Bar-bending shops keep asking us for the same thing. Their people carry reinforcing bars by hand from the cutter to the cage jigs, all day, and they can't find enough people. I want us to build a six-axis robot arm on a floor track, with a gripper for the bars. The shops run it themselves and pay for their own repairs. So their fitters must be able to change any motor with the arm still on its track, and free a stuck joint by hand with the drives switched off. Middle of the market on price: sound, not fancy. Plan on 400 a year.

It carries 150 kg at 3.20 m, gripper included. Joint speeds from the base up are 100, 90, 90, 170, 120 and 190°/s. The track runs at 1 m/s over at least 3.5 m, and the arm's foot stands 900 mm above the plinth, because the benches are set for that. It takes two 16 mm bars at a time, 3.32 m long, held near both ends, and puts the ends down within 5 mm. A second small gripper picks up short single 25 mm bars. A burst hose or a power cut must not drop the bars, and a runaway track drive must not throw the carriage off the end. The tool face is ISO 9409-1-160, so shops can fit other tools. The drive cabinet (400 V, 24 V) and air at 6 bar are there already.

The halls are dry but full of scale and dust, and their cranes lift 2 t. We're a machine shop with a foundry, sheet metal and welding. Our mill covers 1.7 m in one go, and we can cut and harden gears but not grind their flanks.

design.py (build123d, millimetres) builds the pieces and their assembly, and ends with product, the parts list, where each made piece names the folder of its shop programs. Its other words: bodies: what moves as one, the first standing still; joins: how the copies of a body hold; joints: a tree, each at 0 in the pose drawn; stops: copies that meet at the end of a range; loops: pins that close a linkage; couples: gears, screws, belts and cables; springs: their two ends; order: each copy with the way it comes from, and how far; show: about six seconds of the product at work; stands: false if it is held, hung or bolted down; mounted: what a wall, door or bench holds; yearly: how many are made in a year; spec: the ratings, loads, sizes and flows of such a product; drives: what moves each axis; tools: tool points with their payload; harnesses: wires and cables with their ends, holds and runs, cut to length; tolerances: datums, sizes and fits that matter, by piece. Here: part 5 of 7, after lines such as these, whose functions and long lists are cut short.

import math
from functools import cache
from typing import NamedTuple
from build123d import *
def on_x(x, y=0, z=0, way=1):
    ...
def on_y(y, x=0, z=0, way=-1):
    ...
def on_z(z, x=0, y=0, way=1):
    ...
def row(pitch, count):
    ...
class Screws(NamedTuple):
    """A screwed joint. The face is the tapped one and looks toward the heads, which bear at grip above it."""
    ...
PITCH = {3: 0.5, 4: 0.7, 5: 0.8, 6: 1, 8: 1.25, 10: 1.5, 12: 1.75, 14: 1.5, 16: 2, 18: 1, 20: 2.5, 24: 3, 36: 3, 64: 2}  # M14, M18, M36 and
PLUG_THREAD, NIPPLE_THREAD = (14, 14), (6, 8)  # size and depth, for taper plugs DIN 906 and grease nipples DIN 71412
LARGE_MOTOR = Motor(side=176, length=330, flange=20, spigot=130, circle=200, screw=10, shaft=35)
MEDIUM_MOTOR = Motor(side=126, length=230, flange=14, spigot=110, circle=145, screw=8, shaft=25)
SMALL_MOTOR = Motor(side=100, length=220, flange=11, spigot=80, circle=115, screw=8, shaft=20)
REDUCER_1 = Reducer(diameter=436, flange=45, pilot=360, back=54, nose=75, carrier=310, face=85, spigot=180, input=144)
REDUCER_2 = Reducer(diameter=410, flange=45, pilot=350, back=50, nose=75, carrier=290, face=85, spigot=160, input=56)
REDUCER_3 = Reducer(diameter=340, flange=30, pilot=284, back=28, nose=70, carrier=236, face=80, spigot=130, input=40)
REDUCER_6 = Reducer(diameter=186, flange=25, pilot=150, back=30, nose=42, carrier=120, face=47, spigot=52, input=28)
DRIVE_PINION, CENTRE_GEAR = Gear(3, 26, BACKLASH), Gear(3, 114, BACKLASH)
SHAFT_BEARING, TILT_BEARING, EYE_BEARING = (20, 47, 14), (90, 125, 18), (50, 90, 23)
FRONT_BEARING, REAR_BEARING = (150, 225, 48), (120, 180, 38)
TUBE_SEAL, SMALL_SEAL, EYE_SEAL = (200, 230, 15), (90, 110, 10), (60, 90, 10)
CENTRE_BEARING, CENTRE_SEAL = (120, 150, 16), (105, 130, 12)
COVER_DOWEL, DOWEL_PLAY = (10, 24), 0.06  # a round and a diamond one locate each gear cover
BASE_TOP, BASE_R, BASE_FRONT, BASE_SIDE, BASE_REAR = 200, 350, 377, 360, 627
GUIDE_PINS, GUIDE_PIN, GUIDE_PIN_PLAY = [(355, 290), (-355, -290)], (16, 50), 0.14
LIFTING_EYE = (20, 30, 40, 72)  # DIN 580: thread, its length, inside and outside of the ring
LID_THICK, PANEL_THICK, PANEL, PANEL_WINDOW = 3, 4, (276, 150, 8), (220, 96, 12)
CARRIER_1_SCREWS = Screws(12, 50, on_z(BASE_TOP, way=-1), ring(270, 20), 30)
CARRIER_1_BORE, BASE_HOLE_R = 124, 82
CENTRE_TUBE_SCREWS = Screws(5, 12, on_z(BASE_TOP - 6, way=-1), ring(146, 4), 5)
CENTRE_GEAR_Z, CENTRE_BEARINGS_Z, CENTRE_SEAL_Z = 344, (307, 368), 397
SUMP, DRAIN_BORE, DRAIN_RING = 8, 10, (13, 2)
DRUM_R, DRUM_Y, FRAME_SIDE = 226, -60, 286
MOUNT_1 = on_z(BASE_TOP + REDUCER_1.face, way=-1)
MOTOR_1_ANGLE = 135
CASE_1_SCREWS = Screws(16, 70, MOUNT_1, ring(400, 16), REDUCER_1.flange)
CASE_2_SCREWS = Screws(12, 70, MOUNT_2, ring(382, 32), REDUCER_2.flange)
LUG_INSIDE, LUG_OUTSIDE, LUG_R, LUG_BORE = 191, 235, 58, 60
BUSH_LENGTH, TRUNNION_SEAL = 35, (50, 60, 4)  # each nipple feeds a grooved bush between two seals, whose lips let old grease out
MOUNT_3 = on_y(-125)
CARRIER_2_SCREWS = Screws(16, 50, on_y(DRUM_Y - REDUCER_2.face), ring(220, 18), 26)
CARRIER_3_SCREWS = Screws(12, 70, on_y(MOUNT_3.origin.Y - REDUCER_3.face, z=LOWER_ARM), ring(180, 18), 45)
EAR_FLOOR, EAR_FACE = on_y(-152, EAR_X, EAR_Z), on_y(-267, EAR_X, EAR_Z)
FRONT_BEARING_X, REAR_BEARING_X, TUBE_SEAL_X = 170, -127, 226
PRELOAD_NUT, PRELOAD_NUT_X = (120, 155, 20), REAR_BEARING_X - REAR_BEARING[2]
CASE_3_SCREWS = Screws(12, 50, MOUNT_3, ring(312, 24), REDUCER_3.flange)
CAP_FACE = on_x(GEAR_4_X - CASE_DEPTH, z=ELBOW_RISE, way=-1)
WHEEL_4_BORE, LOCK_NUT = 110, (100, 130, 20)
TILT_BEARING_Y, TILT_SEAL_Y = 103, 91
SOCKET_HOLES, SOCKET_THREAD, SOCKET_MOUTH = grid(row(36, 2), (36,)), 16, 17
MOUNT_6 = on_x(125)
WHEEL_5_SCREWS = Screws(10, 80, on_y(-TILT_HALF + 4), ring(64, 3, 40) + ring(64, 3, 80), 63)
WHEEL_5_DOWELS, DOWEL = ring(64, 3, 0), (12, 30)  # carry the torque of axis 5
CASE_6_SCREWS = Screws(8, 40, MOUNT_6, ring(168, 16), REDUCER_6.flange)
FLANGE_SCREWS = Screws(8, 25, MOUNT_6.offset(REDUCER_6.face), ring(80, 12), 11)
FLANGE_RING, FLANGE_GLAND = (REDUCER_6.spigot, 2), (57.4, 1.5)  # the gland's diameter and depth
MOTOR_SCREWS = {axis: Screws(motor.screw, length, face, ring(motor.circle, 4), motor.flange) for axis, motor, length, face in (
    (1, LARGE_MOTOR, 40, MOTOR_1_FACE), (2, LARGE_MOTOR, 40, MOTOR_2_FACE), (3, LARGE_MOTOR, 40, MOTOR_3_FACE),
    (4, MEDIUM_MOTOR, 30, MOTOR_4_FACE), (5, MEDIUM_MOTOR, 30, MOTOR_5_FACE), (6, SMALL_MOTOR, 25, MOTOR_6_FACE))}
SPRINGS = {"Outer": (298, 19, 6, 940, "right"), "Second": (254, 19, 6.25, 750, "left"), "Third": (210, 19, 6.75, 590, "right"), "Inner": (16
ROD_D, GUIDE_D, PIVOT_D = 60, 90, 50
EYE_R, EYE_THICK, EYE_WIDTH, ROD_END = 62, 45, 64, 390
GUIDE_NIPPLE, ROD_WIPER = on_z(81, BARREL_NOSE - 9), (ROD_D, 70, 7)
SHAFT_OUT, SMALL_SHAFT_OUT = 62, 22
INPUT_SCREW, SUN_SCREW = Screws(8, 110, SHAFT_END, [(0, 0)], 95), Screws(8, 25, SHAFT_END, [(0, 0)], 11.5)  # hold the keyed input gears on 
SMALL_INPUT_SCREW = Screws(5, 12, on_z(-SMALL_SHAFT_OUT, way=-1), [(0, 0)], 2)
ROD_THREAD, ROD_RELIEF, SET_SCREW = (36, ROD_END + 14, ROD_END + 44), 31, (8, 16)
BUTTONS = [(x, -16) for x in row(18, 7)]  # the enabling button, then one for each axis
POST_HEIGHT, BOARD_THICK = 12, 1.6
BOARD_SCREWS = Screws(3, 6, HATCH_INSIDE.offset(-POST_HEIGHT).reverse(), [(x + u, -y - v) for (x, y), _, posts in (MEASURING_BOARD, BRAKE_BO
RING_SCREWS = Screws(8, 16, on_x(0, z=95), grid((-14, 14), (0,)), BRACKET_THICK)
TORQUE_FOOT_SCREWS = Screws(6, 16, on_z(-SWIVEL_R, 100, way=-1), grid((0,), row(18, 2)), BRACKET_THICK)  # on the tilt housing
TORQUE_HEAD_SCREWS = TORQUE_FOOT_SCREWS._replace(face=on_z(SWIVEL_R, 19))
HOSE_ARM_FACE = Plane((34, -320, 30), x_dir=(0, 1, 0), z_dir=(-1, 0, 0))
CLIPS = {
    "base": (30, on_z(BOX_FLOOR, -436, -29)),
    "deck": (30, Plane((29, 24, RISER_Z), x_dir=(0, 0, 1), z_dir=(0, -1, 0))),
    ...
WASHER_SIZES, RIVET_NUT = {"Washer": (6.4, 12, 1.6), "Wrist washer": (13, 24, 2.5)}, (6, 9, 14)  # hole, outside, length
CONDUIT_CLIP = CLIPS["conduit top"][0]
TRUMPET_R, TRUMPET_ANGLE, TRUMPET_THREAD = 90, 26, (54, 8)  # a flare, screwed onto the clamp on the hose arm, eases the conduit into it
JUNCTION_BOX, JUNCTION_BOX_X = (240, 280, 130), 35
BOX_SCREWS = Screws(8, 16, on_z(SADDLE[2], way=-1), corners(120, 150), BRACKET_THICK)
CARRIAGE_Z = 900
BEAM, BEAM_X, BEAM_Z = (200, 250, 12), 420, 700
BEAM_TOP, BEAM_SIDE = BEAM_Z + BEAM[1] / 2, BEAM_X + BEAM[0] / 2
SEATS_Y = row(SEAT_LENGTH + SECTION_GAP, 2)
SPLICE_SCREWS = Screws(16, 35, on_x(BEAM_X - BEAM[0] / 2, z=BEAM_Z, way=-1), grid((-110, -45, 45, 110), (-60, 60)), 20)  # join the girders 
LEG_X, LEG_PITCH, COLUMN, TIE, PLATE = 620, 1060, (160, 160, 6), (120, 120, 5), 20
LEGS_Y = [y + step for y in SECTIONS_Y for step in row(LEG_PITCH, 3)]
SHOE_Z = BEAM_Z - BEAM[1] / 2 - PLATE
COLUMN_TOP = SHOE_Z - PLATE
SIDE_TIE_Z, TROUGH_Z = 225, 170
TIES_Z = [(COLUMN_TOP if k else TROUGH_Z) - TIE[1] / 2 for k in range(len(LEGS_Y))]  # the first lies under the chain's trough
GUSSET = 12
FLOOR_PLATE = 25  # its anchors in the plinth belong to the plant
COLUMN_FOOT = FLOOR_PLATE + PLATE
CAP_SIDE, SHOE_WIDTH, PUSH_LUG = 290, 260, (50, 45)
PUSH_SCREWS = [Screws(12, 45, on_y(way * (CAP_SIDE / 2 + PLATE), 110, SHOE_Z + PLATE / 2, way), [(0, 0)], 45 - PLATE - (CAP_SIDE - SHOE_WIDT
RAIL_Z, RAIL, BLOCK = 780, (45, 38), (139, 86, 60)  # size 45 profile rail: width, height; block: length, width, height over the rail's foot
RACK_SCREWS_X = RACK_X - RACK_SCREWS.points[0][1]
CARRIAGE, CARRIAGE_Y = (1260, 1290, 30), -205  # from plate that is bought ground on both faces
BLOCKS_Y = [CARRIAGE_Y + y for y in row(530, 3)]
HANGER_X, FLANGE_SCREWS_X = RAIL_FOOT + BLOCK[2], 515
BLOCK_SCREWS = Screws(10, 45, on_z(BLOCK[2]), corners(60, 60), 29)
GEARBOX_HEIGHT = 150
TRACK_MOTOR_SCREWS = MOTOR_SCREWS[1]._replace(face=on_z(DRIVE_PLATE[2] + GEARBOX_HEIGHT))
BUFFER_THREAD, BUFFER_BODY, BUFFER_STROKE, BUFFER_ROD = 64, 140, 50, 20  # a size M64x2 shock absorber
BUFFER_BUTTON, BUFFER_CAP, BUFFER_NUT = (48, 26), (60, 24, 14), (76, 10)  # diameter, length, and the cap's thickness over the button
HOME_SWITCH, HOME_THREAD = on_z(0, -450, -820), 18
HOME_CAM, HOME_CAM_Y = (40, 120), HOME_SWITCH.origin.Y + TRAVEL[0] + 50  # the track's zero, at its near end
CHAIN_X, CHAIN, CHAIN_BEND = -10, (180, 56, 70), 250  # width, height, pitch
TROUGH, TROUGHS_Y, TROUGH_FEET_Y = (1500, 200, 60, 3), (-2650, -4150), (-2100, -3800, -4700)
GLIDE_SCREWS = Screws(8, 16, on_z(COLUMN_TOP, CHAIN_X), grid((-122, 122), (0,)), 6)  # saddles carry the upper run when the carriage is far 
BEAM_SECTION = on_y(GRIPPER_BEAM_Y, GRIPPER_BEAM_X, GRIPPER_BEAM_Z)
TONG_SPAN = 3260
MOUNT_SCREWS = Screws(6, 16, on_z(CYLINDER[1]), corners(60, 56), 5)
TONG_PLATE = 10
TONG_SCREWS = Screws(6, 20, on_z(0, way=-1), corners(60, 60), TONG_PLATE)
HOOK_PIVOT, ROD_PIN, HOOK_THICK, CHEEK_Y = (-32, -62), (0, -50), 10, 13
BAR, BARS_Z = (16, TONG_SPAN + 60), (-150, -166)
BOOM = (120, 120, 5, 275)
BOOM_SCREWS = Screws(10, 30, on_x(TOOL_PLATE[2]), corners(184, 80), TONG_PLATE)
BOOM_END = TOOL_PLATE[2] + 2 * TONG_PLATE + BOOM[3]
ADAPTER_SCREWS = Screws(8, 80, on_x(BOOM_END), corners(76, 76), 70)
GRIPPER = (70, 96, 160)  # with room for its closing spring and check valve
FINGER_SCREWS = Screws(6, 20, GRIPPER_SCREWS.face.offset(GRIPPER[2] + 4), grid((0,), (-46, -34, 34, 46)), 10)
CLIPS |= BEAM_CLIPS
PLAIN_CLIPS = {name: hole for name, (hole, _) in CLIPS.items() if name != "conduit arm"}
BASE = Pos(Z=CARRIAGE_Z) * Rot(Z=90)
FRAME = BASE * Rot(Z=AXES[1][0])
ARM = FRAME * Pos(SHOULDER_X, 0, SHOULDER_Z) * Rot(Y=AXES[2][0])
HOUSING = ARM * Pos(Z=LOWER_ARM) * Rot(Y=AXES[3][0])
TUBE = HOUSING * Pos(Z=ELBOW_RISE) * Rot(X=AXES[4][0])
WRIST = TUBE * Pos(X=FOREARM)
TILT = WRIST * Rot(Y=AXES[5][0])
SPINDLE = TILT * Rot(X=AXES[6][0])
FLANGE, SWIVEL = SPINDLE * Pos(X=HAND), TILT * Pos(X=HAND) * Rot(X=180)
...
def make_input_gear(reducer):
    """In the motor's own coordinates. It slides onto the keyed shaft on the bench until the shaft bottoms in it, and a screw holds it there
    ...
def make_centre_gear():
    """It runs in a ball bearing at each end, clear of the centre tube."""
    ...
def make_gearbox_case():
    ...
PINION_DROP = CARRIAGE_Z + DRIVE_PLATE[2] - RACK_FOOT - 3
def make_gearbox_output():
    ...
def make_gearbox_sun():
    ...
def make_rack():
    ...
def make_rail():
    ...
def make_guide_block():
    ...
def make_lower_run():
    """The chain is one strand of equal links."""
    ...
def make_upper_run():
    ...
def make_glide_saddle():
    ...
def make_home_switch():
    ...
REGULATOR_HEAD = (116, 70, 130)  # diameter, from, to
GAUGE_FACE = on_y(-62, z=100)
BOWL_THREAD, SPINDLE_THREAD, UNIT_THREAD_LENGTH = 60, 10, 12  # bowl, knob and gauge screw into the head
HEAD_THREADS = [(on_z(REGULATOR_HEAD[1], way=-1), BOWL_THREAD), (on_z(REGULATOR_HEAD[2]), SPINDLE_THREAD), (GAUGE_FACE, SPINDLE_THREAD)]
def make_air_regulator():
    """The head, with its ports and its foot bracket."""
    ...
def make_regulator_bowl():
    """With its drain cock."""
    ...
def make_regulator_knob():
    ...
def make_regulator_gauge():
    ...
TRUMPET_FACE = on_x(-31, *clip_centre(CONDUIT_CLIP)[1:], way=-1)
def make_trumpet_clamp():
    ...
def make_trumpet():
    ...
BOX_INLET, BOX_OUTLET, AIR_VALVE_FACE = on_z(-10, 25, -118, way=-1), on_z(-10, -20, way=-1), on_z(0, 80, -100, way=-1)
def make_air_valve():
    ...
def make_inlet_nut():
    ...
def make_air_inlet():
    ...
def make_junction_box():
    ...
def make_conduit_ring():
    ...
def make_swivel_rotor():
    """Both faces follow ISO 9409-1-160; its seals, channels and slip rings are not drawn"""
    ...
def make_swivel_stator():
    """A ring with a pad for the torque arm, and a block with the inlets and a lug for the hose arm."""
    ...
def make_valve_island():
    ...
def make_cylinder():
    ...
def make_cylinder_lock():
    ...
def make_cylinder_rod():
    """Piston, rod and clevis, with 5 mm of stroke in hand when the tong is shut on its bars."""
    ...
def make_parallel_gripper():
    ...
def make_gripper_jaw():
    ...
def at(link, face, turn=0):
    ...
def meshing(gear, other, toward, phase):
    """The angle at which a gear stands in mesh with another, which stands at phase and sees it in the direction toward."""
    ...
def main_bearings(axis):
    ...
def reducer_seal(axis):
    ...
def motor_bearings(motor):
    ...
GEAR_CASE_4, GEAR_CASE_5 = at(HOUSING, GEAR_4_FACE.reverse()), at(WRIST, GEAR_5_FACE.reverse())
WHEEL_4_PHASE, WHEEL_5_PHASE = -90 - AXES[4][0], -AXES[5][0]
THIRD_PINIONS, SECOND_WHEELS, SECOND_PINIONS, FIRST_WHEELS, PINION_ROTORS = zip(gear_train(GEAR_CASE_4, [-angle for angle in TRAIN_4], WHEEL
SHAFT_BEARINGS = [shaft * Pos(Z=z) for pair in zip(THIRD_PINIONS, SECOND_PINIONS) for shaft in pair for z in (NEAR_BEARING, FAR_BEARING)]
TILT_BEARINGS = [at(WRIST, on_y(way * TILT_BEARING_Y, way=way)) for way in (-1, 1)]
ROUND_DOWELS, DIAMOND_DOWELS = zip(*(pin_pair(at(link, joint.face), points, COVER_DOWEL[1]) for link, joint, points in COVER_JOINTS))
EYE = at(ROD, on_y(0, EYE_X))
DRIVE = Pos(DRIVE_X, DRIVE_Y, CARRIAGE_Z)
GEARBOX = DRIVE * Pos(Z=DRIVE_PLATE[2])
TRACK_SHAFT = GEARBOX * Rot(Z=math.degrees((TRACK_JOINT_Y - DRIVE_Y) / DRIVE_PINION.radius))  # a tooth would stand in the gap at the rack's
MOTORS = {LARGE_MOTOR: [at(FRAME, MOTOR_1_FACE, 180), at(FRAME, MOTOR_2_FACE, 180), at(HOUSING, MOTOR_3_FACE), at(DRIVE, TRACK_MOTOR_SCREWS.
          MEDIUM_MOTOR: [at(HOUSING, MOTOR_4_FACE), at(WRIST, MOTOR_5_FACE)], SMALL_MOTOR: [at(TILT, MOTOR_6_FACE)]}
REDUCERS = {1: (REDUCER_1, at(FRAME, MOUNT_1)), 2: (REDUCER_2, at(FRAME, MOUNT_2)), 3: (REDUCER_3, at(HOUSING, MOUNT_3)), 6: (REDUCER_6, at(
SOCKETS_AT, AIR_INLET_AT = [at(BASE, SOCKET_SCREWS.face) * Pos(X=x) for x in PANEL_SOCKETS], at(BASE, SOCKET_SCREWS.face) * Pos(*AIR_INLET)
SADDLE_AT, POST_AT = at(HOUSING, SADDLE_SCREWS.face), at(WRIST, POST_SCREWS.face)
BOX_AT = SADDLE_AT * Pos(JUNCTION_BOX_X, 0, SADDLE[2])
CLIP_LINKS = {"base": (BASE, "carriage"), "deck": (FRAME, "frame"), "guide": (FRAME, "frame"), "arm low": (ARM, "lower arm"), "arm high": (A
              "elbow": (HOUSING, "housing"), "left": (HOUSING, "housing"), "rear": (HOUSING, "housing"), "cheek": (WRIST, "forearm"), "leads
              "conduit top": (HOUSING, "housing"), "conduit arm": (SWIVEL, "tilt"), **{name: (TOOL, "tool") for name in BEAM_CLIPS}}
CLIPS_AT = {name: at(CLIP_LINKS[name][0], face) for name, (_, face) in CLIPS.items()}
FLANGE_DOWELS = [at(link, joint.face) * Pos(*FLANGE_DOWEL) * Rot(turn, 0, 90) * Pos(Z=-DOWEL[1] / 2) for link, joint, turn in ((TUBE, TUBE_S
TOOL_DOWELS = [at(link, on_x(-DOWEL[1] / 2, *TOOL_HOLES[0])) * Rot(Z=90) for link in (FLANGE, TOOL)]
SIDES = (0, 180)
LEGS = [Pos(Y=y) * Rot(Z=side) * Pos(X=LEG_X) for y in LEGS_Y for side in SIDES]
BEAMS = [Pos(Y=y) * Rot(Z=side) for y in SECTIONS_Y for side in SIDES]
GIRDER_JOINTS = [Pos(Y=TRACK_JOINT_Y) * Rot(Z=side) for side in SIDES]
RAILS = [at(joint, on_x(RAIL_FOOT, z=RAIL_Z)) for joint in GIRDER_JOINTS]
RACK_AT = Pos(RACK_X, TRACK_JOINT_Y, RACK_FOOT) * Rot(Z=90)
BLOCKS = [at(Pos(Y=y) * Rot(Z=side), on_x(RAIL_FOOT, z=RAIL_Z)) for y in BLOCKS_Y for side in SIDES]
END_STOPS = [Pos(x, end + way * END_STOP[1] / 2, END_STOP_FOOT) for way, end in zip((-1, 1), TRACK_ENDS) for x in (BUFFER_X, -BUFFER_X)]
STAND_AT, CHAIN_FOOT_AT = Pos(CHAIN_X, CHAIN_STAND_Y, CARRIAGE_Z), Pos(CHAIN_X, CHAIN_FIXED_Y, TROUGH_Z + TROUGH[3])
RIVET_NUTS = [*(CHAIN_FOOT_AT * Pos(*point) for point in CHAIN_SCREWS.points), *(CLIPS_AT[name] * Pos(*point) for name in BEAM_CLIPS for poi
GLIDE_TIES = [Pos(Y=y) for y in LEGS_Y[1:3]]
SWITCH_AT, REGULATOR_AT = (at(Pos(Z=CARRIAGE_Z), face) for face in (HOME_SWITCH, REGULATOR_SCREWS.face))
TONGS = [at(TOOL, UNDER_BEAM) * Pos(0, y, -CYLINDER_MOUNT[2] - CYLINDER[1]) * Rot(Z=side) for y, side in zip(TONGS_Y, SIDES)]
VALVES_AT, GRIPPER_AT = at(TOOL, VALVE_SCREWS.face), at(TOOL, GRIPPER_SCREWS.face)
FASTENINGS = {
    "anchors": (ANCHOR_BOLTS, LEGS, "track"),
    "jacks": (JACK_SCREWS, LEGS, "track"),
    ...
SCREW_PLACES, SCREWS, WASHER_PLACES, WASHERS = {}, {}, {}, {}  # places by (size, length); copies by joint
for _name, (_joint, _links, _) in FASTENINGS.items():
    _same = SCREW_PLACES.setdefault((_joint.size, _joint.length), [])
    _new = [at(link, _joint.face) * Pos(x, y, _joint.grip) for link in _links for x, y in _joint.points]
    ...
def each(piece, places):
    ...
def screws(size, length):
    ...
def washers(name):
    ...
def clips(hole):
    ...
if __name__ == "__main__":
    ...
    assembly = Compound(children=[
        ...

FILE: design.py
        *each(make_lip_seal(*EYE_SEAL), [EYE * Rot(X=side) * Pos(Z=-EYE_THICK / 2) for side in SIDES]),  # Eye seal
        at(ARM, EAR_FLOOR) * make_eye_shaft(),  # Eye shaft-1
        at(ARM, EAR_FLOOR) * make_eye_spacer(),  # Eye spacer-1

        *each(make_stator(LARGE_MOTOR), MOTORS[LARGE_MOTOR]),  # Large motor stator
        *each(make_rotor(LARGE_MOTOR), MOTORS[LARGE_MOTOR]),  # Large motor rotor
        *each(make_motor_bearing(LARGE_MOTOR), motor_bearings(LARGE_MOTOR)),  # Large motor bearing
        *each(make_brake(LARGE_MOTOR), MOTORS[LARGE_MOTOR]),  # Large motor brake
        *each(make_resolver(LARGE_MOTOR), MOTORS[LARGE_MOTOR]),  # Large motor resolver
        *each(make_motor_cover(LARGE_MOTOR), MOTORS[LARGE_MOTOR]),  # Large motor cover
        *each(make_stator(MEDIUM_MOTOR), MOTORS[MEDIUM_MOTOR]),  # Medium motor stator
        *each(make_rotor(MEDIUM_MOTOR), PINION_ROTORS),  # Medium motor rotor
        *each(make_motor_bearing(MEDIUM_MOTOR), motor_bearings(MEDIUM_MOTOR)),  # Medium motor bearing
        *each(make_brake(MEDIUM_MOTOR), MOTORS[MEDIUM_MOTOR]),  # Medium motor brake
        *each(make_resolver(MEDIUM_MOTOR), MOTORS[MEDIUM_MOTOR]),  # Medium motor resolver
        *each(make_motor_cover(MEDIUM_MOTOR), MOTORS[MEDIUM_MOTOR]),  # Medium motor cover
        *each(make_small_stator(), MOTORS[SMALL_MOTOR]),  # Small motor stator
        *each(make_rotor(SMALL_MOTOR), MOTORS[SMALL_MOTOR]),  # Small motor rotor
        *each(make_motor_bearing(SMALL_MOTOR), motor_bearings(SMALL_MOTOR)),  # Small motor bearing
        *each(make_brake(SMALL_MOTOR), MOTORS[SMALL_MOTOR]),  # Small motor brake
        *each(make_resolver(SMALL_MOTOR), MOTORS[SMALL_MOTOR]),  # Small motor resolver
        *each(make_motor_cover(SMALL_MOTOR), MOTORS[SMALL_MOTOR]),  # Small motor cover
        *each(make_o_ring(LARGE_MOTOR.spigot - 5, 3), [place * Pos(Z=-4.5) for place in MOTORS[LARGE_MOTOR]]),  # Large motor O ring
        *each(make_o_ring(MEDIUM_MOTOR.spigot, 3), [place * Pos(Z=1.15) for place in MOTORS[MEDIUM_MOTOR]]),  # Medium motor O ring
        *each(make_o_ring(SMALL_MOTOR.spigot - 5, 3), [place * Pos(Z=-4.5) for place in MOTORS[SMALL_MOTOR]]),  # Small motor O ring

        REDUCERS[1][1] * make_reducer_case(REDUCER_1, CASE_1_SCREWS),  # Reducer 1 case-1
        at(BASE, MOUNT_1) * make_reducer_carrier(REDUCER_1, CARRIER_1_SCREWS),  # Reducer 1 carrier-1
        *each(make_main_bearing(REDUCER_1), main_bearings(1)),  # Reducer 1 bearing
        reducer_seal(1) * make_reducer_seal(REDUCER_1),  # Reducer 1 seal-1
        FRAME * Pos(Z=CENTRE_GEAR_Z) * Rot(Z=meshing(CENTRE_GEAR, DRIVE_PINION, MOTOR_1_ANGLE + 180, MOTOR_1_ANGLE + 180)) * make_centre_gear(),  # Reducer 1 input gear-1
        *each(make_inner_ring(*CENTRE_BEARING), [FRAME * Pos(Z=z) for z in CENTRE_BEARINGS_Z]),  # Centre bearing inner
        *each(make_outer_ring(*CENTRE_BEARING), [FRAME * Pos(Z=z) for z in CENTRE_BEARINGS_Z]),  # Centre bearing outer
        REDUCERS[1][1] * Pos(Z=-10) * make_o_ring(REDUCER_1.pilot - 5, 3),  # Reducer 1 O ring-1
        REDUCERS[2][1] * make_reducer_case(REDUCER_2, CASE_2_SCREWS),  # Reducer 2 case-1
        at(ARM, CARRIER_2_SCREWS.face.offset(-REDUCER_2.face)) * make_reducer_carrier(REDUCER_2, CARRIER_2_SCREWS),  # Reducer 2 carrier-1
        *each(make_main_bearing(REDUCER_2), main_bearings(2)),  # Reducer 2 bearing
        reducer_seal(2) * make_reducer_seal(REDUCER_2),  # Reducer 2 seal-1
        MOTORS[LARGE_MOTOR][1] * make_input_gear(REDUCER_2),  # Reducer 2 input gear-1
        REDUCERS[2][1] * Pos(Z=-10) * make_o_ring(REDUCER_2.pilot - 5, 3),  # Reducer 2 O ring-1
        REDUCERS[3][1] * make_reducer_case(REDUCER_3, CASE_3_SCREWS),  # Reducer 3 case-1
        at(ARM, CARRIER_3_SCREWS.face.offset(-REDUCER_3.face)) * make_reducer_carrier(REDUCER_3, CARRIER_3_SCREWS),  # Reducer 3 carrier-1
        *each(make_main_bearing(REDUCER_3), main_bearings(3)),  # Reducer 3 bearing
        reducer_seal(3) * make_reducer_seal(REDUCER_3),  # Reducer 3 seal-1
        MOTORS[LARGE_MOTOR][2] * make_input_gear(REDUCER_3),  # Reducer 3 input gear-1
        REDUCERS[3][1] * Pos(Z=-10) * make_o_ring(REDUCER_3.pilot - 5, 3),  # Reducer 3 O ring-1
        REDUCERS[6][1] * make_reducer_case(REDUCER_6, CASE_6_SCREWS),  # Reducer 6 case-1
        at(SPINDLE, MOUNT_6) * make_reducer_carrier(REDUCER_6, FLANGE_SCREWS),  # Reducer 6 carrier-1
        *each(make_main_bearing(REDUCER_6), main_bearings(6)),  # Reducer 6 bearing
        reducer_seal(6) * make_reducer_seal(REDUCER_6),  # Reducer 6 seal-1
        MOTORS[SMALL_MOTOR][0] * make_input_gear(REDUCER_6),  # Reducer 6 input gear-1
        REDUCERS[6][1] * Pos(Z=-10) * make_o_ring(REDUCER_6.pilot - 5, 3),  # Reducer 6 O ring-1

        *each(make_drive_pinion(), [MOTORS[LARGE_MOTOR][0] * Pos(Z=-SHAFT_OUT), TRACK_SHAFT * Pos(Z=-PINION_DROP)]),  # Drive pinion
        GEAR_CASE_4 * Rot(Z=WHEEL_4_PHASE) * make_axis_4_wheel(),  # Axis 4 wheel-1
        GEAR_CASE_5 * Rot(Z=WHEEL_5_PHASE) * make_axis_5_wheel(),  # Axis 5 wheel-1
        *each(make_pin(*DOWEL), [at(TILT, WHEEL_5_SCREWS.face) * Pos(x, y, -DOWEL[1] / 2) for x, y in WHEEL_5_DOWELS]),  # Dowel
        *each(make_diamond_pin(*DOWEL, DOWEL_PLAY), FLANGE_DOWELS + TOOL_DOWELS),  # Diamond dowel
        *each(make_pin(*COVER_DOWEL), ROUND_DOWELS),  # Cover dowel
        *each(make_diamond_pin(*COVER_DOWEL, DOWEL_PLAY), DIAMOND_DOWELS),  # Diamond cover dowel
        *each(make_third_pinion(), THIRD_PINIONS),  # Third pinion
        *each(make_second_wheel(), SECOND_WHEELS),  # Second wheel
        *each(make_second_pinion(), SECOND_PINIONS),  # Second pinion
        *each(make_first_wheel(), FIRST_WHEELS),  # First wheel
        *each(make_inner_ring(*SHAFT_BEARING), SHAFT_BEARINGS),  # Shaft bearing inner
        *each(make_outer_ring(*SHAFT_BEARING), SHAFT_BEARINGS),  # Shaft bearing outer
        at(TUBE, on_x(FRONT_BEARING_X)) * make_inner_ring(*FRONT_BEARING),  # Front bearing inner-1
        at(TUBE, on_x(FRONT_BEARING_X)) * make_outer_ring(*FRONT_BEARING),  # Front bearing outer-1
        at(TUBE, on_x(REAR_BEARING_X, way=-1)) * make_inner_ring(*REAR_BEARING),  # Rear bearing inner-1
        at(TUBE, on_x(REAR_BEARING_X, way=-1)) * make_outer_ring(*REAR_BEARING),  # Rear bearing outer-1
        *each(make_inner_ring(*TILT_BEARING), TILT_BEARINGS),  # Tilt bearing inner
        *each(make_outer_ring(*TILT_BEARING), TILT_BEARINGS),  # Tilt bearing outer
        at(TUBE, on_x(TUBE_SEAL_X + TUBE_SEAL[2], way=-1)) * make_lip_seal(*TUBE_SEAL),  # Tube seal-1
        *each(make_lip_seal(*SMALL_SEAL), [at(HOUSING, CAP_FACE.offset(-4).reverse()), *(at(WRIST, on_y(way * TILT_SEAL_Y, way=way)) for way in (-1, 1))]),  # Small seal
        at(TUBE, on_x(WHEEL_4_BACK, way=-1)) * make_lock_nut(*LOCK_NUT),  # Lock nut-1
        at(TUBE, on_x(PRELOAD_NUT_X, way=-1)) * make_lock_nut(*PRELOAD_NUT),  # Preload nut-1
        at(TUBE, KEY_FLOOR) * make_key(),  # Wheel key-1

        *clips(30),  # Cable clip 30
        *clips(26),  # Cable clip 26
        *clips(18),  # Cable clip 18
        *clips(12),  # Cable clip 12
        *clips(5),  # Cable clip 5
        *clips(CONDUIT_CLIP),  # Cable clip 49
        CLIPS_AT["conduit arm"] * make_trumpet_clamp(),  # Trumpet clamp-1
        at(CLIPS_AT["conduit arm"], TRUMPET_FACE) * make_trumpet(),  # Conduit trumpet-1
        SADDLE_AT * Rot(Z=90) * make_box_saddle(),  # Box saddle-1
        BOX_AT * make_junction_box(),  # Junction box-1
        at(BOX_AT, AIR_VALVE_FACE) * make_air_valve(),  # Air valve-1
        AIR_INLET_AT * make_air_inlet(),  # Air inlet-1
        AIR_INLET_AT * Pos(Z=-PANEL_THICK - 6) * make_inlet_nut(),  # Inlet nut-1
        POST_AT * make_ring_post(),  # Ring post-1
        POST_AT * make_conduit_ring(),  # Conduit ring-1

        at(TOOL, on_x(0)) * make_tool_plate(),  # Tool plate-1
        FLANGE * make_swivel_rotor(),  # Swivel rotor-1
        SWIVEL * make_swivel_stator(),  # Swivel stator-1
        at(TILT, TORQUE_FOOT_SCREWS.face) * make_torque_arm(),  # Torque arm-1
        at(SWIVEL, HOSE_ARM_FACE) * make_hose_arm(),  # Hose arm-1
        at(TOOL, on_x(-8)) * make_centring_ring(),  # Centring ring-1
        at(TOOL, BEAM_SECTION) * make_gripper_beam(),  # Gripper beam-1
        VALVES_AT * make_valve_island(),  # Valve island-1
        *each(make_cylinder(), TONGS),  # Cylinder
        *each(make_cylinder_rod(), TONGS),  # Cylinder rod
        *each(make_cylinder_lock(), TONGS),  # Cylinder lock
        *each(make_cylinder_mount(), [at(tong, MOUNT_SCREWS.face) for tong in TONGS]),  # Cylinder mount
        *each(make_tong_plate(), [tong * Pos(Z=-TONG_PLATE) for tong in TONGS]),  # Tong plate
        *each(make_tong_cheek(), [at(tong, on_y(y)) for tong in TONGS for y in (-CHEEK_Y, CHEEK_Y + 8)]),  # Tong cheek
        *each(make_tong_hook(), [at(tong, on_y(HOOK_THICK / 2)) for tong in TONGS]),  # Tong hook
        *each(make_pin(12, 40), [at(tong, on_y(20, *HOOK_PIVOT)) for tong in TONGS]),  # Hook pin
        *each(make_pin(8, 22), [at(tong, on_y(11, *ROD_PIN)) for tong in TONGS]),  # Clevis pin
        at(TOOL, BOOM_SCREWS.face) * make_boom_foot(),  # Boom foot-1
        at(TOOL, BOOM_SCREWS.face.offset(TONG_PLATE + BOOM[3] / 2)) * make_boom(),  # Boom-1
        at(TOOL, on_x(BOOM_END - TONG_PLATE)) * make_boom_cap(),  # Boom cap-1
        at(TOOL, ADAPTER_SCREWS.face) * make_gripper_adapter(),  # Gripper adapter-1
        GRIPPER_AT * make_parallel_gripper(),  # Parallel gripper-1
        *each(make_gripper_jaw(), [GRIPPER_AT * Pos(Z=GRIPPER[2]) * Rot(Z=side) for side in SIDES]),  # Gripper jaw
        *each(make_finger(), [at(TOOL * Rot(X=side), on_y(PLATE / 2, FINGER_SCREWS.face.origin.X)) for side in SIDES]),  # Finger
        *each(make_pin(*BAR), [at(TONGS[0], on_y((BAR[1] + TONG_SPAN) / 2, z=z)) for z in BARS_Z]),  # Reinforcing bar

        *each(make_floor_plate(), LEGS),  # Floor plate
        *each(make_foot_plate(), [leg * Pos(Z=FLOOR_PLATE) for leg in LEGS]),  # Foot plate
        *each(make_column(), [leg * Pos(Z=(COLUMN_FOOT + COLUMN_TOP) / 2) for leg in LEGS]),  # Column
        *each(make_foot_gusset(), [at(leg * Rot(Z=turn), on_y(GUSSET / 2, COLUMN[0] / 2, COLUMN_FOOT)) for leg in LEGS for turn in (-90, 0, 90)]),  # Foot gusset
        *each(make_cap_plate(), [leg * Pos(Z=COLUMN_TOP) for leg in LEGS]),  # Cap plate
        *each(make_push_lug(), [at(leg, on_y(y, PUSH_SCREWS[0].face.origin.X, SHOE_Z + PLATE / 2)) for leg in LEGS for y in (-CAP_SIDE / 2, CAP_SIDE / 2 + PLATE)]),  # Push lug
        *each(make_cross_tie(), [on_x(0, y, z).location for y, z in zip(LEGS_Y, TIES_Z)]),  # Cross tie
        *each(make_side_tie(), [at(beam, on_y(y, LEG_X, SIDE_TIE_Z)) for beam in BEAMS for y in row(LEG_PITCH, 2)]),  # Side tie
        *each(make_shoe_plate(), [leg * Pos(Z=SHOE_Z) for leg in LEGS]),  # Shoe plate
        *each(make_shoe_gusset(), [at(leg, on_y(y + PLATE / 2, BEAM_SIDE - LEG_X, SHOE_Z + PLATE)) for leg in LEGS for y in (-108, 108)]),  # Shoe gusset
        *each(make_track_beam(), [at(beam, on_y(0, BEAM_X, BEAM_Z)) for beam in BEAMS]),  # Track beam
        *each(make_rail_seat(), [at(beam, on_y(y, BEAM_SIDE, RAIL_Z), -90) for beam in BEAMS for y in SEATS_Y]),  # Rail seat
        *each(make_rack_seat(), [at(beam, on_y(y, RACK_SCREWS_X, BEAM_TOP)) for beam in BEAMS[::2] for y in SEATS_Y]),  # Rack seat
        *each(make_splice_plate(), [at(joint, SPLICE_SCREWS.face) for joint in GIRDER_JOINTS]),  # Splice plate
        Pos(HOME_SWITCH.origin.X, HOME_CAM_Y, BEAM_TOP) * make_home_cam(),  # Home cam-1
        SWITCH_AT * make_home_switch(),  # Home switch-1
        REGULATOR_AT * make_air_regulator(),  # Air regulator-1
        REGULATOR_AT * make_regulator_bowl(),  # Air regulator bowl-1
        REGULATOR_AT * make_regulator_knob(),  # Air regulator knob-1
        at(REGULATOR_AT, GAUGE_FACE) * make_regulator_gauge(),  # Air regulator gauge-1
        *each(make_end_stop(), END_STOPS),  # End stop
        *each(make_rail(), RAILS),  # Rail
        RACK_AT * make_rack(),  # Rack-1
        *each(make_guide_block(), BLOCKS),  # Guide block
        *each(make_block_hanger(), [block * Pos(Z=BLOCK[2]) for block in BLOCKS]),  # Block hanger
        *each(make_hanger_flange(), [Pos(Y=y) * Rot(Z=side) * Pos(HANGER_X, 0, CARRIAGE_Z - CARRIAGE[2] - PLATE) * Rot(Z=180) for y in BLOCKS_Y for side in SIDES]),  # Hanger flange
        Pos(Z=CARRIAGE_Z) * make_carriage_plate(),  # Carriage plate-1
        DRIVE * make_drive_plate(),  # Drive plate-1
        GEARBOX * make_gearbox_case(),  # Track gearbox case-1
        TRACK_SHAFT * make_gearbox_output(),  # Track gearbox output-1
        GEARBOX * Rot(Z=180) * make_gearbox_sun(),  # Track gearbox sun-1
        *each(make_chain_trough(), [Pos(CHAIN_X, y, TROUGH_Z) for y in TROUGHS_Y]),  # Chain trough
        *each(make_chain_stand(), [STAND_AT, *(Pos(CHAIN_X, y) for y in TROUGH_FEET_Y)]),  # Chain stand
        *each(make_glide_saddle(), [at(tie, GLIDE_SCREWS.face) for tie in GLIDE_TIES]),  # Glide saddle
        Pos(X=CHAIN_X) * make_lower_run(),  # Energy chain lower run-1
        Pos(X=CHAIN_X) * make_upper_run(),  # Energy chain upper run-1

        *washers("Washer"),  # Washer
        *washers("Wrist washer"),  # Wrist washer
        *each(make_ring(*RIVET_NUT), [place * Rot(X=180) for place in RIVET_NUTS]),  # Rivet nut
        *screws(3, 6),  # Screw M3x6
        *screws(4, 10),  # Screw M4x10
        *screws(5, 12),  # Screw M5x12
        *screws(5, 25),  # Screw M5x25
        *screws(6, 12),  # Screw M6x12
        *screws(6, 16),  # Screw M6x16
        *screws(6, 20),  # Screw M6x20
        *screws(8, 12),  # Screw M8x12
        *screws(8, 16),  # Screw M8x16
        *screws(8, 25),  # Screw M8x25
        *screws(8, 30),  # Screw M8x30
        *screws(8, 40),  # Screw M8x40
        *screws(8, 60),  # Screw M8x60
        *screws(8, 80),  # Screw M8x80
        *screws(8, 110),  # Screw M8x110
        *screws(10, 25),  # Screw M10x25
        *screws(10, 30),  # Screw M10x30
        *screws(10, 40),  # Screw M10x40
        *screws(10, 45),  # Screw M10x45
        *screws(10, 80),  # Screw M10x80
        *screws(12, 35),  # Screw M12x35
        *screws(12, 45),  # Screw M12x45
        *screws(12, 50),  # Screw M12x50
        *screws(12, 70),  # Screw M12x70
        *screws(12, 80),  # Screw M12x80
        *screws(16, 35),  # Screw M16x35
        *screws(16, 50),  # Screw M16x50
        *screws(16, 70),  # Screw M16x70
        *screws(20, 40),  # Screw M20x40
        *screws(24, 100),  # Screw M24x100
    ])


# ---------------------------------------------------------------- pieces

IRON, CAST_ALUMINIUM, ALUMINIUM = "ductile iron", "aluminium A356", "aluminium 6061-T6"  # the foundry delivers A356 heat-treated to T6
MILD, ALLOY, GEAR_STEEL = "mild steel S235", "alloy steel 42CrMo4", "case-hardening steel 16MnCr5"
WHITE, GREY, BLACK, BROWN = "#f1f0ec paint", "#c9cccb paint", "black paint", "#5a4c48 paint"


def made(name, material, finish, **more):
    return {name: {"folder": name.lower().replace(" ", "_"), "material": material, "finish": finish, **more}}


def threads(joint, face=None, depth=None):
    """The tapped holes of a bought unit."""
    face, depth = face or joint.face, depth or thread_depth(joint)
    return [{"male": False, "d": joint.size, "pitch": PITCH[joint.size], "from": face.from_local_coords((x, y, 0)), "to": face.from_local_coords((x, y, -depth))} for x, y in joint.points]


def stud(size, start, end, pitch=None):
    return [{"male": True, "d": size, "pitch": pitch or PITCH[size], "from": [0, 0, start], "to": [0, 0, end]}]


def nut_thread(size, pitch, width):
    return [{"male": False, "d": size, "pitch": pitch, "from": [0, 0, 0], "to": [0, 0, width]}]


def unit(bought, prefix, parts):
    """The parts of one bought unit: grams, finish and tapped holes."""
    return {f"{prefix} {part}": {"bought": bought, "grams": grams, "finish": finish, **({"material": "rubber FKM"} if part == "seal" else {}), **({"threads": holes[0]} if holes else {})}
            for part, (grams, finish, *holes) in parts.items()}


def servo(prefix, bought, *grams, **holes):
    parts = zip(("stator", "rotor", "bearing", "brake", "resolver", "cover"), grams)
    return unit(bought, prefix, {part: (mass, WHITE if part in ("stator", "cover") else "steel", *([holes[part]] if part in holes else [])) for part, mass in parts})


def cycloidal(axis, bought, joint, case, carrier, bearing, gear):
    reducer = REDUCERS[axis][0]
    back = [threads(MOTOR_SCREWS[6], on_z(-reducer.back, way=-1), 17)] if axis == 6 else []
    output = threads(joint, on_z(reducer.face)) + (threads(CENTRE_TUBE_SCREWS, on_z(reducer.face + 6)) if axis == 1 else [])
    return {**unit(bought, f"Reducer {axis}", {"case": (case, WHITE, *back), "carrier": (carrier, "steel", output), "bearing": (bearing, "steel"),
                                               "seal": (bearing // 10, "black rubber"), "input gear": (gear, "steel")}),
            f"Reducer {axis} O ring": {"bought": f"ORING {reducer.pilot - 5}x3"}}


def rolling(prefix, bought, grams):
    return unit(bought, prefix, {"inner": (round(0.6 * grams), "steel"), "outer": (round(0.4 * grams), "steel")})


def shaft_seal(sizes):
    return {"bought": "radial shaft seal DIN 3760 {}x{}x{} FKM".format(*sizes), "material": "rubber FKM", "finish": "black rubber"}


HOLLOW_REDUCER = "hollow cycloidal reducer 3136 Nm 46:1 with centre gear m3 z114 on two ball bearings 61824, main bearings and seal"
AIR_SERVICE = "air filter and regulator, 6 bar, with gauge, foot bracket and two push-in fittings 10 mm"
SWIVEL_UNIT = "robot swivel ISO 9409-1-160: sealed rotary union for one 10 mm air line, with an 8-way slip ring 24 V 2 A and M12 sockets"
SHOCK_ABSORBER = "hydraulic safety shock absorber M{}x{}, stroke {} mm, 3400 J, with return spring, built-in stop and polyurethane cap".format(BUFFER_THREAD, PITCH[BUFFER_THREAD], BUFFER_STROKE)
TONG_CYLINDER = "compact air cylinder 63x30, double-acting with a 300 N retracting spring, 1500 N spring-applied rod lock, pilot-operated check valves, clevis and reed switch"
SMALL_GRIPPER = "parallel gripper with built-in air cylinder, 400 N closing spring and pilot-operated check valve, 10 mm a jaw, 700 N with air"
PIECES = {
    **{key: value for names, material, finish in (
        ("Base, Frame, Lower arm, Elbow housing, Wrist fork, Tilt housing, Balancer barrel", IRON, WHITE),
        ("Extender, Axis 4 cover, Gear cover, Cable cover", CAST_ALUMINIUM, WHITE),
        ("Base lid, Connector plate, Button guard, Hatch, Balancer lid", MILD, WHITE),
        ("Guide bracket, Riser bracket, Ring post, Hose arm, Box saddle", MILD, "zinc steel"),
        ("Drive pinion, Axis 4 wheel, Axis 5 wheel, Third pinion, Second wheel, Second pinion, First wheel", GEAR_STEEL, "steel"),
        ("Stop pin, Hollow journal, Tool flange, Eye spacer, Piston, Centring ring", ALLOY, "steel"), ("Trunnion, Eye shaft", ALLOY, WHITE),
        ("Floor plate, Foot plate, Column, Foot gusset, Cap plate, Cross tie, Side tie, Shoe plate, Shoe gusset, Track beam, End stop, Carriage plate, Chain trough, Chain stand, Gripper beam", MILD, GREY),
        ("Block hanger, Drive plate, Boom, Boom foot, Boom cap", MILD, BLACK), ("Tong plate, Tong cheek, Tong hook, Finger", "structural steel S355", BROWN),
        ("Tool plate, Gripper adapter", ALUMINIUM, "aluminium"), ("Balancer dome", ALUMINIUM, WHITE), ("Outer spring, Second spring, Third spring, Inner spring", "spring steel", "blackened steel"),
        ("Rod guide", "phosphor bronze", WHITE), ("Cable sleeve", "acetal (POM)", "black plastic"), ("Arm pad", "acetal (POM)", "black plastic"), ("Cable cap", "ABS", "#f1f0ec plastic"),
        ("Measuring board, Brake board", "FR4", "green plastic"), ("Rail seat, Rack seat, Splice plate, Push lug, Home cam", MILD, GREY), ("Stop block, Hanger flange", MILD, BLACK),
        ("Centre tube", ALLOY, "steel"), ("Stop pad", "rubber NBR", "black rubber"),
        ("Lid gasket, Panel gasket, Hatch gasket", "foam", "black rubber")) for name in names.split(", ") for key, value in made(name, material, finish).items()},
    **made("Arm tube", IRON, WHITE, threads=[{"male": True, "d": nut[0], "pitch": 2, "from": [start, 0, 0], "to": [end, 0, 0]}
                                             for nut, start, end in ((LOCK_NUT, TUBE_THREAD_X, WHEEL_4_BACK), (PRELOAD_NUT, WHEEL_4_FRONT, PRELOAD_RELIEF[1]))]),
    **made("Piston rod", ALLOY, "chrome", threads=stud(*ROD_THREAD)),
    **made("Rod eye", ALLOY, WHITE, threads=threads(Screws(ROD_THREAD[0], 0, EYE_NECK, [(0, 0)], 0), depth=EYE_THREAD_DEPTH)),
    **made("White window cover", ALUMINIUM, WHITE, folder="window_cover"),
    **made("Black window cover", ALUMINIUM, BLACK, folder="window_cover"),
    **made("Socket bracket", MILD, "zinc steel"), **made("Torque arm", MILD, "zinc steel"), **made("Cylinder mount", ALUMINIUM, "aluminium"),
    **servo("Large motor", "AC servo motor 400 V 6 kW 28 Nm 14 A, up to 4000 rpm, with resolver, thermistor and 24 V spring brake", 17000, 5200, 280, 3200, 250, 800, rotor=threads(INPUT_SCREW)),
    **servo("Medium motor", "AC servo motor 400 V 3.5 kW 13 Nm 7.5 A 3000 rpm with pinion m2 z18, resolver, thermistor and 24 V spring brake", 7000, 2100, 120, 1300, 200, 350),
    **servo("Small motor", "AC servo motor 400 V 2 kW 6 Nm 4.5 A 4000 rpm with resolver, thermistor, 24 V spring brake and flying leads", 4200, 1100, 70, 800, 150, 220, rotor=threads(SMALL_INPUT_SCREW)),
    **cycloidal(1, HOLLOW_REDUCER, CARRIER_1_SCREWS, 22000, 45000, 1400, 7000), **rolling("Centre bearing", HOLLOW_REDUCER, 650),
    **cycloidal(2, "cycloidal reducer 7000 Nm 261:1 with input gear, main bearings and seal", CARRIER_2_SCREWS, 25000, 53500, 1400, 800),
    **cycloidal(3, "cycloidal reducer 4900 Nm 205:1 with input gear, main bearings and seal", CARRIER_3_SCREWS, 13000, 31000, 800, 1700),
    **cycloidal(6, "cycloidal reducer 600 Nm 121:1 with motor flange, input gear, main bearings and seal", FLANGE_SCREWS, 4200, 4300, 120, 40),
    **unit("planetary gearbox 10:1 450 Nm", "Track gearbox", {"case": (12000, WHITE, threads(TRACK_MOTOR_SCREWS, on_z(GEARBOX_HEIGHT))), "output": (5000, "steel"), "sun": (900, "steel")}),
    **{f"{name} motor O ring": {"bought": f"ORING {hole}x3"} for name, hole in (("Large", LARGE_MOTOR.spigot - 5), ("Medium", MEDIUM_MOTOR.spigot), ("Small", SMALL_MOTOR.spigot - 5))},
    **rolling("Shaft bearing", "cylindrical roller bearing NUP 204, 20x47x14", 120), **rolling("Tilt bearing", "angular contact ball bearing 71918, 90x125x18", 560),
    **rolling("Front bearing", "taper roller bearing 32030, 150x225x48", 6400), **rolling("Rear bearing", "taper roller bearing 32024, 120x180x38", 3300),
    **rolling("Eye bearing", "spherical roller bearing 22210 W33, 50x90x23, with grease groove", 620),
    "Tube seal": shaft_seal(TUBE_SEAL), "Small seal": shaft_seal(SMALL_SEAL), "Eye seal": shaft_seal(EYE_SEAL), "Centre seal": shaft_seal(CENTRE_SEAL),
    "Centre tube O ring": {"bought": f"ORING {CARRIER_1_BORE - 5}x3"},
    "Trunnion bush": {"bought": f"bronze plain bush ISO 4379 {PIVOT_D}x{LUG_BORE}x{BUSH_LENGTH} with grease grooves and holes", "material": "phosphor bronze", "finish": "bronze"},
    **{name: {"bought": "steel-cased wiper seal {}x{}x{}".format(*sizes), "material": "rubber NBR", "finish": "black rubber"} for name, sizes in (("Trunnion seal", TRUNNION_SEAL), ("Rod wiper", ROD_WIPER))},
    "Lock nut": {"bought": "lock nut KMK 20, M100x2, with locking screw", "finish": "steel", "threads": nut_thread(LOCK_NUT[0], 2, LOCK_NUT[2])},
    "Preload nut": {"bought": "slotted lock nut M120x2, 155x20, with radial locking screw", "finish": "steel", "threads": nut_thread(PRELOAD_NUT[0], 2, PRELOAD_NUT[2])},
    "Wheel key": {"bought": "parallel key DIN 6885 B 28x16x40", "finish": "steel"},
    "Oil plug": {"bought": "screw plug DIN 908 M14x1.5 with sealing ring", "finish": "zinc steel", "threads": stud(14, 0, -12)},
    "Drain plug": {"bought": "magnetic taper plug DIN 906 M14x1.5", "finish": "zinc steel", "threads": stud(PLUG_THREAD[0], 0, -10)},
    "Drain O ring": {"bought": "ORING {}x{}".format(*DRAIN_RING)}, "Flange O ring": {"bought": "ORING {}x{}".format(*FLANGE_RING)},
    "Grease nipple": {"bought": "grease nipple DIN 71412 A M6x1", "finish": "zinc steel", "threads": stud(NIPPLE_THREAD[0], 0, -5)},
    "Set screw": {"bought": "ISO4026 M{}x{}".format(*SET_SCREW), "finish": "blackened steel"},
    "Buffer": {"bought": "polyurethane buffer 50x25 with M10 stud", "material": "TPU", "finish": "black rubber", "threads": stud(10, 0, -15)},
    "Track buffer": {"bought": SHOCK_ABSORBER, "finish": "zinc steel", "grams": 2600, "threads": stud(BUFFER_THREAD, 0, -BUFFER_BODY)},
    "Track buffer rod": {"bought": SHOCK_ABSORBER, "finish": "chrome", "grams": 590},
    "Track buffer cap": {"bought": SHOCK_ABSORBER, "material": "TPU", "finish": "#b8a27a plastic", "grams": 60},
    "Track buffer nut": {"bought": "slotted lock nut M{}x{}, {}x{}, with radial locking screw".format(BUFFER_THREAD, PITCH[BUFFER_THREAD], *BUFFER_NUT), "finish": "zinc steel", "threads": nut_thread(BUFFER_THREAD, PITCH[BUFFER_THREAD], BUFFER_NUT[1])},
    "Earth stud": {"bought": "earthing stud M6 with collar and nut", "finish": "brass", "threads": stud(6, 0, -10)},
    "Lifting eye": {"bought": "lifting eye bolt DIN 580 M20", "finish": "zinc steel", "threads": stud(LIFTING_EYE[0], 0, -LIFTING_EYE[1])},
    "Cable entry": {"bought": "split EMC cable entry IP66 with its gasket and a multi-hole grommet", "material": "PA6", "finish": "black plastic", "grams": 110},
    "Home switch": {"bought": "inductive proximity switch M18x1, 24 V, 5 mm, PNP, normally open, with M12 socket and lock nut", "finish": "#2f9fd8 plastic", "grams": 80, "threads": stud(HOME_THREAD, 0, -CARRIAGE[2] - 4)},
    "Air regulator": {"bought": AIR_SERVICE, "finish": "#3d9cc0 plastic", "grams": 1100, "threads": [
        {"male": False, "d": size, "pitch": 1.5, "from": face.origin, "to": face.offset(-UNIT_THREAD_LENGTH - 2).origin} for face, size in HEAD_THREADS]},
    **unit(AIR_SERVICE, "Air regulator", {
        "bowl": (180, "#e4e8ea plastic", stud(BOWL_THREAD, REGULATOR_HEAD[1], REGULATOR_HEAD[1] + UNIT_THREAD_LENGTH, 1.5)),
        "knob": (30, "black plastic", stud(SPINDLE_THREAD, REGULATOR_HEAD[2], REGULATOR_HEAD[2] - UNIT_THREAD_LENGTH)), "gauge": (70, "steel", stud(SPINDLE_THREAD, 0, -UNIT_THREAD_LENGTH))}),
    "Glide saddle": {"bought": "glide saddle for a 180 mm energy chain", "material": "HDPE", "finish": "black plastic"},
    "Rivet nut": {"bought": "flush blind rivet nut M6", "finish": "zinc steel", "threads": threads(Screws(6, 0, on_z(0, way=-1), [(0, 0)], 0), depth=RIVET_NUT[2])},
    "Wrist buffer": {"bought": "polyurethane buffer 36x20 with M8 stud", "material": "TPU", "finish": "black rubber", "threads": stud(8, 0, -12)},
    "Bulkhead socket": {"bought": "heavy-duty bulkhead socket 10 B, EMC type, with a 20-pole and an 8-pole crimp module, 400 V 16 A", "finish": "grey paint", "grams": 220},
    **{f"Wrist {name} socket": {"bought": f"rear-mounting panel socket {kind}, M16x1.5", "finish": "zinc steel", "grams": 20, "threads": stud(SOCKET_THREAD, 0, 8, 1.5)}
       for name, kind in (("motor", "M12 power, 6-pole, 630 V"), ("resolver", "M12, 8-pole"))},
    "Socket nut": {"bought": "thin nut M16x1.5", "finish": "brass", "threads": nut_thread(SOCKET_THREAD, 1.5, 3)},
    "Board post": {"bought": "hexagon spacer M3x12, male and female", "finish": "brass", "threads": stud(3, -POST_HEIGHT, -POST_HEIGHT - 3) + threads(Screws(3, 0, Plane.XY, [(0, 0)], 0), depth=7)},
    "Button boot": {"bought": "push-button sealing boot for a 12 mm hole", "material": "silicone", "finish": "black rubber"},
    "Battery": {"bought": "lithium primary battery pack 3.6 V 17 Ah with protection, lead and screw lugs", "finish": "blue plastic", "grams": 160},
    **{f"Cable clip {hole}": {"bought": f"lined cable clip DIN 3016, {hole} mm", "finish": "zinc steel", "grams": hole} for hole, _ in CLIPS.values()},
    f"Cable clip {CONDUIT_CLIP}": {"bought": f"heavy lined conduit clamp, {CONDUIT_CLIP} mm, for two screws", "finish": "blackened steel", "grams": 150},
    "Junction box": {"bought": "terminal box 280x240x130 IP66 with glands and two M17 sockets", "finish": "#c4c5cc paint", "grams": 5000,
                     "threads": threads(BOX_SCREWS, on_z(0, -JUNCTION_BOX_X, way=-1)) + threads(Screws(10, 0, AIR_VALVE_FACE, [(0, 0)], 0), depth=16)},
    "Air valve": {"bought": "lockable air shut-off valve, push-in 10 mm, with M10 stud", "finish": "#e0502c plastic", "grams": 320, "threads": stud(10, 0, -14)},
    "Air inlet": {"bought": "bulkhead push-in fitting 10 mm, M14x1.5", "finish": "brass", "threads": stud(14, 0, -11)},
    "Inlet nut": {"bought": "thin nut M14x1.5", "finish": "brass", "threads": threads(Screws(14, 0, on_z(6), [(0, 0)], 0), depth=6)},
    "Trumpet clamp": {"bought": f"heavy lined conduit clamp, {CONDUIT_CLIP} mm, with threaded neck", "finish": "blackened steel", "grams": 190, "threads": [
        {"male": True, "d": TRUMPET_THREAD[0], "pitch": 1.5, "from": TRUMPET_FACE.offset(-TRUMPET_THREAD[1]).origin, "to": TRUMPET_FACE.origin}]},
    "Conduit trumpet": {"bought": "bend-protection trumpet for 48 mm conduit", "finish": "black plastic", "grams": 50, "threads": [
        {"male": False, "d": TRUMPET_THREAD[0], "pitch": 1.5, "from": [0, 0, -TRUMPET_THREAD[1]], "to": [0, 0, 0]}]},
    "Conduit ring": {"bought": "ball-joint holder for 48 mm conduit", "finish": "black plastic", "grams": 500, "threads": threads(RING_SCREWS)},
    **unit(SWIVEL_UNIT, "Swivel", {"rotor": (2600, "aluminium"), "stator": (1100, "aluminium", threads(TORQUE_HEAD_SCREWS))}),
    "Valve island": {"bought": "valve island, three 5/2 spring-return valves 24 V 2 W, with non-return inlet, pressure switch and two sensor inputs", "finish": "aluminium", "grams": 900},
    "Cylinder": {"bought": TONG_CYLINDER, "finish": "aluminium", "grams": 960, "threads": threads(TONG_SCREWS) + threads(MOUNT_SCREWS)},
    "Cylinder rod": {"bought": TONG_CYLINDER, "finish": "steel", "grams": 430},
    **unit(TONG_CYLINDER, "Cylinder", {"lock": (300, "steel")}),
    "Parallel gripper": {"bought": SMALL_GRIPPER, "finish": "#e0503c paint", "grams": 2600},
    "Gripper jaw": {"bought": SMALL_GRIPPER, "finish": "blackened steel", "grams": 150, "threads": threads(FINGER_SCREWS._replace(points=FINGER_SCREWS.points[2:]), on_z(4), 12)},
    "Reinforcing bar": {"bought": "reinforcing bar {} x {}".format(*BAR), "material": MILD, "finish": "blackened steel", "prop": True},
    "Rail": {"bought": "profile rail guide, size 45, with ball blocks", "finish": "steel", "grams": 56000},
    "Guide block": {"bought": "profile rail guide, size 45, with ball blocks", "finish": "blackened steel", "grams": 3200, "threads": threads(BLOCK_SCREWS, depth=19)},
    "Rack": {"bought": "hardened rack m3, 29x29, 5.3 m", "finish": "blackened steel", "grams": 30500},
    **{f"Energy chain {run} run": {"bought": "energy chain {}x{}, pitch {}, bend radius {}, with end brackets and combs".format(*CHAIN, CHAIN_BEND), "material": "PA6", "finish": "black plastic"} for run in ("lower", "upper")},
    "Guide pin": {"bought": "ISO2338 16x50"}, "Dowel": {"bought": "ISO2338 12x30"}, "Cover dowel": {"bought": "ISO2338 10x24"}, "Hook pin": {"bought": "ISO2338 12x40"}, "Clevis pin": {"bought": "ISO2338 8x22"},
    **{name: {"bought": "hardened diamond locating pin {}x{}, p6 shank".format(*sizes), "finish": "steel"}
       for name, sizes in (("Diamond guide pin", GUIDE_PIN), ("Diamond dowel", DOWEL), ("Diamond cover dowel", COVER_DOWEL))},

    "Washer": {"bought": "ISO7089 M6", "finish": "zinc steel"}, "Foot washer": {"bought": "ISO7089 M24", "finish": "blackened steel"},
    "Wrist washer": {"bought": "ISO7089 M12", "finish": "zinc steel"},  # hardened, 300 HV
    # Socket screws are class 12.9, hexagon screws 8.8. All go in with thread locker, which also seals the holes that open into an oil room
    **{f"Screw M{size}x{length}": {"bought": f"{'ISO4017' if size in HEXAGONS else 'ISO4762'} M{size}x{length}", "finish": "blackened steel" if size in HEXAGONS else "zinc steel"} for size, length in SCREW_PLACES},
}


# ---------------------------------------------------------------- what moves


def copies(name, *numbers):
    """Copies 1 to n for one number; otherwise from the first number to the second."""
    first, last = numbers if len(numbers) == 2 else (1, numbers[0])
    return [f"{name}-{k}" for k in range(first, last + 1)]


def single(names):
    return [name if name[-2] == "-" else f"{name}-1" for name in names.split(", ")]


def spot(link, *point):
    return [round(v, 3) for v in (link * Pos(*point)).position]


def toward(link, *way):
    return [round(v, 6) for v in (link * Pos(*way)).position - link.position]


def axis_of(place):
    return {"at": spot(place, 0, 0, 0), "axis": toward(place, 0, 0, 1)}


SERVOS = {1: ("Large", 1), 2: ("Large", 2), 3: ("Large", 3), 4: ("Medium", 1), 5: ("Medium", 2), 6: ("Small", 1), 7: ("Large", 4)}  # 7 is the track
MOTOR_SIZES = {"Large": LARGE_MOTOR, "Medium": MEDIUM_MOTOR, "Small": SMALL_MOTOR}
MOTOR_AT = {axis: MOTORS[MOTOR_SIZES[size]][k - 1] for axis, (size, k) in SERVOS.items()}
CLIP = {name: f"Cable clip {hole}-{[other for other in PLAIN_CLIPS if PLAIN_CLIPS[other] == hole].index(name) + 1}" for name, hole in PLAIN_CLIPS.items()} | {"conduit arm": "Trumpet clamp-1"}


def motor_part(axis, part):
    return "{} motor {}-{}".format(SERVOS[axis][0], part, SERVOS[axis][1])


def motor_case(axis):
    size, k = SERVOS[axis]
    return [motor_part(axis, part) for part in ("stator", "brake", "resolver", "cover")] + copies(f"{size} motor bearing", 2 * k - 1, 2 * k)


def reducer_case(axis):
    return single(f"Reducer {axis} case, Reducer {axis} seal") + copies(f"Reducer {axis} bearing", 2)


def drive_case(axis):
    return motor_case(axis) + [motor_part(axis, "O ring")] + (reducer_case(axis) + [f"Reducer {axis} O ring-1"] if axis in REDUCERS else [])


def bearing(name, k=1):
    return [f"{name} bearing {part}-{k}" for part in ("inner", "outer")]


BASE_LOCATORS = single("Guide pin, Diamond guide pin")
COVER_LOCATORS = {axis: [f"Cover dowel-{k}", f"Diamond cover dowel-{k}"] for k, axis in ((1, 4), (2, 5))}
AIR_UNIT = single("Air regulator, Air regulator bowl, Air regulator knob, Air regulator gauge")
BALANCER_SPRINGS = [f"{name} spring-1" for name in SPRINGS]
BODIES = {
    "track": copies("Track beam", 4),
    "carriage": single("Carriage plate, Drive plate, Track gearbox case, Chain stand, Energy chain upper run, Base, Base lid, Connector plate, Air inlet, Inlet nut, Earth stud, Stop block, Reducer 1 carrier") + drive_case(7)
    + single("Centre tube, Centre tube O ring, Centre bearing outer, Lid gasket, Panel gasket, Home switch, Drain plug, Drain O ring") + AIR_UNIT + copies("Stop pad", 2) + copies("Lifting eye", 4)
    + copies("Guide block", 6) + copies("Block hanger", 6) + copies("Hanger flange", 6) + copies("Bulkhead socket", 2) + copies("Guide pin", 3) + ["Diamond guide pin-1"] + copies("Foot washer", 8),
    "frame": single("Frame, Stop pin, Cable sleeve, Guide bracket, Riser bracket, Hatch, Measuring board, Brake board, Battery") + drive_case(1) + drive_case(2)
    + single("Centre seal, Centre bearing outer-2, Hatch gasket, Button guard, Cable entry, Drain plug-2") + copies("Grease nipple", 2) + copies("Trunnion seal", 4)
    + copies("Board post", len(BOARD_SCREWS.points)) + copies("Button boot", len(BUTTONS)) + copies("Oil plug", 4) + copies("Buffer", 2) + copies("Trunnion bush", 2),
    "barrel": single("Balancer barrel, Balancer lid, Balancer dome, Rod guide, Rod wiper, Grease nipple-3") + BALANCER_SPRINGS + copies("Trunnion", 2),
    "rod": single("Piston rod, Piston, Rod eye, Eye bearing outer, Grease nipple-4") + copies("Eye seal", 2) + copies("Set screw", 2),
    "lower arm": single("Lower arm, Arm pad, Reducer 2 carrier, Reducer 3 carrier, Eye shaft, Eye spacer, Eye bearing inner"),
    "housing": single("Elbow housing, Axis 4 cover, Cable cap, Front bearing outer, Rear bearing outer, Tube seal, Small seal, Box saddle, Junction box, Air valve") + drive_case(3) + drive_case(4)
    + copies("Shaft bearing outer", 4) + copies("Oil plug", 5, 11) + copies("Buffer", 3, 4) + COVER_LOCATORS[4],
    "forearm": single("Arm tube, Extender, Wrist fork, White window cover, Black window cover, Axis 4 wheel, Lock nut, Preload nut, Wheel key, Front bearing inner, Rear bearing inner, Gear cover, Cable cover, Ring post, Conduit ring")
    + single("Socket bracket, Wrist motor socket, Wrist resolver socket") + copies("Socket nut", 2) + copies("Diamond dowel", 2)
    + drive_case(5) + copies("Shaft bearing outer", 5, 8) + copies("Tilt bearing outer", 2) + copies("Small seal", 2, 3) + copies("Oil plug", 12, 15) + copies("Wrist buffer", 2) + COVER_LOCATORS[5],
    "tilt": single("Tilt housing, Hollow journal, Axis 5 wheel, Swivel stator, Torque arm, Hose arm, Conduit trumpet") + drive_case(6) + copies("Tilt bearing inner", 2) + copies("Dowel", 3),
    "tool": single("Tool flange, Flange O ring, Reducer 6 carrier, Swivel rotor, Tool plate, Centring ring, Diamond dowel-3, Diamond dowel-4, Gripper beam, Valve island, Boom foot, Boom, Boom cap, Gripper adapter, Parallel gripper") + ["Oil plug-16"]
    + copies("Rivet nut", 3, len(RIVET_NUTS)) + copies("Cylinder", 2) + copies("Cylinder lock", 2) + copies("Cylinder mount", 2)
    + copies("Tong plate", 2) + copies("Tong cheek", 4) + copies("Hook pin", 2) + copies("Reinforcing bar", 2),
    **{f"{name} jaw": [f"Gripper jaw-{k}", f"Finger-{k}"] for k, name in ((1, "upper"), (2, "lower"))},
    **{f"{name} rod": [f"Cylinder rod-{k}", f"Clevis pin-{k}"] for k, name in ((1, "near"), (2, "far"))},
    **{f"{name} hook": [f"Tong hook-{k}"] for k, name in ((1, "near"), (2, "far"))},
    **{f"rotor {axis}": [motor_part(axis, "rotor"), *gear] for axis, *gear in (
        (1, "Drive pinion-1"), (2, "Reducer 2 input gear-1"), (3, "Reducer 3 input gear-1"), (4,), (5,), (6, "Reducer 6 input gear-1"), (7, "Track gearbox sun-1"))},
    "centre gear": ["Reducer 1 input gear-1", *copies("Centre bearing inner", 2)],
    "track pinion": ["Track gearbox output-1", "Drive pinion-2"],
    **{f"third shaft {k + 3}": [f"Third pinion-{k}", f"Second wheel-{k}", *copies("Shaft bearing inner", 4 * k - 3, 4 * k - 2)] for k in (1, 2)},
    **{f"second shaft {k + 3}": [f"Second pinion-{k}", f"First wheel-{k}", *copies("Shaft bearing inner", 4 * k - 1, 4 * k)] for k in (1, 2)},
}
for _name, (*_, _body) in FASTENINGS.items():
    BODIES[_body] += SCREWS[_name] + WASHERS.get(_name, [])
for _name, (_, _body) in CLIP_LINKS.items():
    BODIES[_body].append(CLIP[_name])

LINKS = ["carriage", "frame", "lower arm", "housing", "forearm", "tilt", "tool"]
ALONG_X, ALONG_Y = on_x(0), on_y(0, way=1)
AXIS_AT = {1: BASE * Pos(Z=BASE_TOP), 2: at(ARM, on_y(DRUM_Y, way=1)), 3: at(HOUSING, MOUNT_3.reverse()), 4: at(TUBE, ALONG_X), 5: at(TILT, ALONG_Y), 6: at(TILT, MOUNT_6)}
TONG_STROKE, JAW_STROKE = 25, 10


def hinge(body, on, place, **more):
    return {"name": body, "type": "hinge", "on": on, "moves": body, **axis_of(place), **more}


def slide(body, on, place, low, high):
    return {"name": body, "type": "slide", "on": on, "moves": body, **axis_of(place), "range": [low, high]}
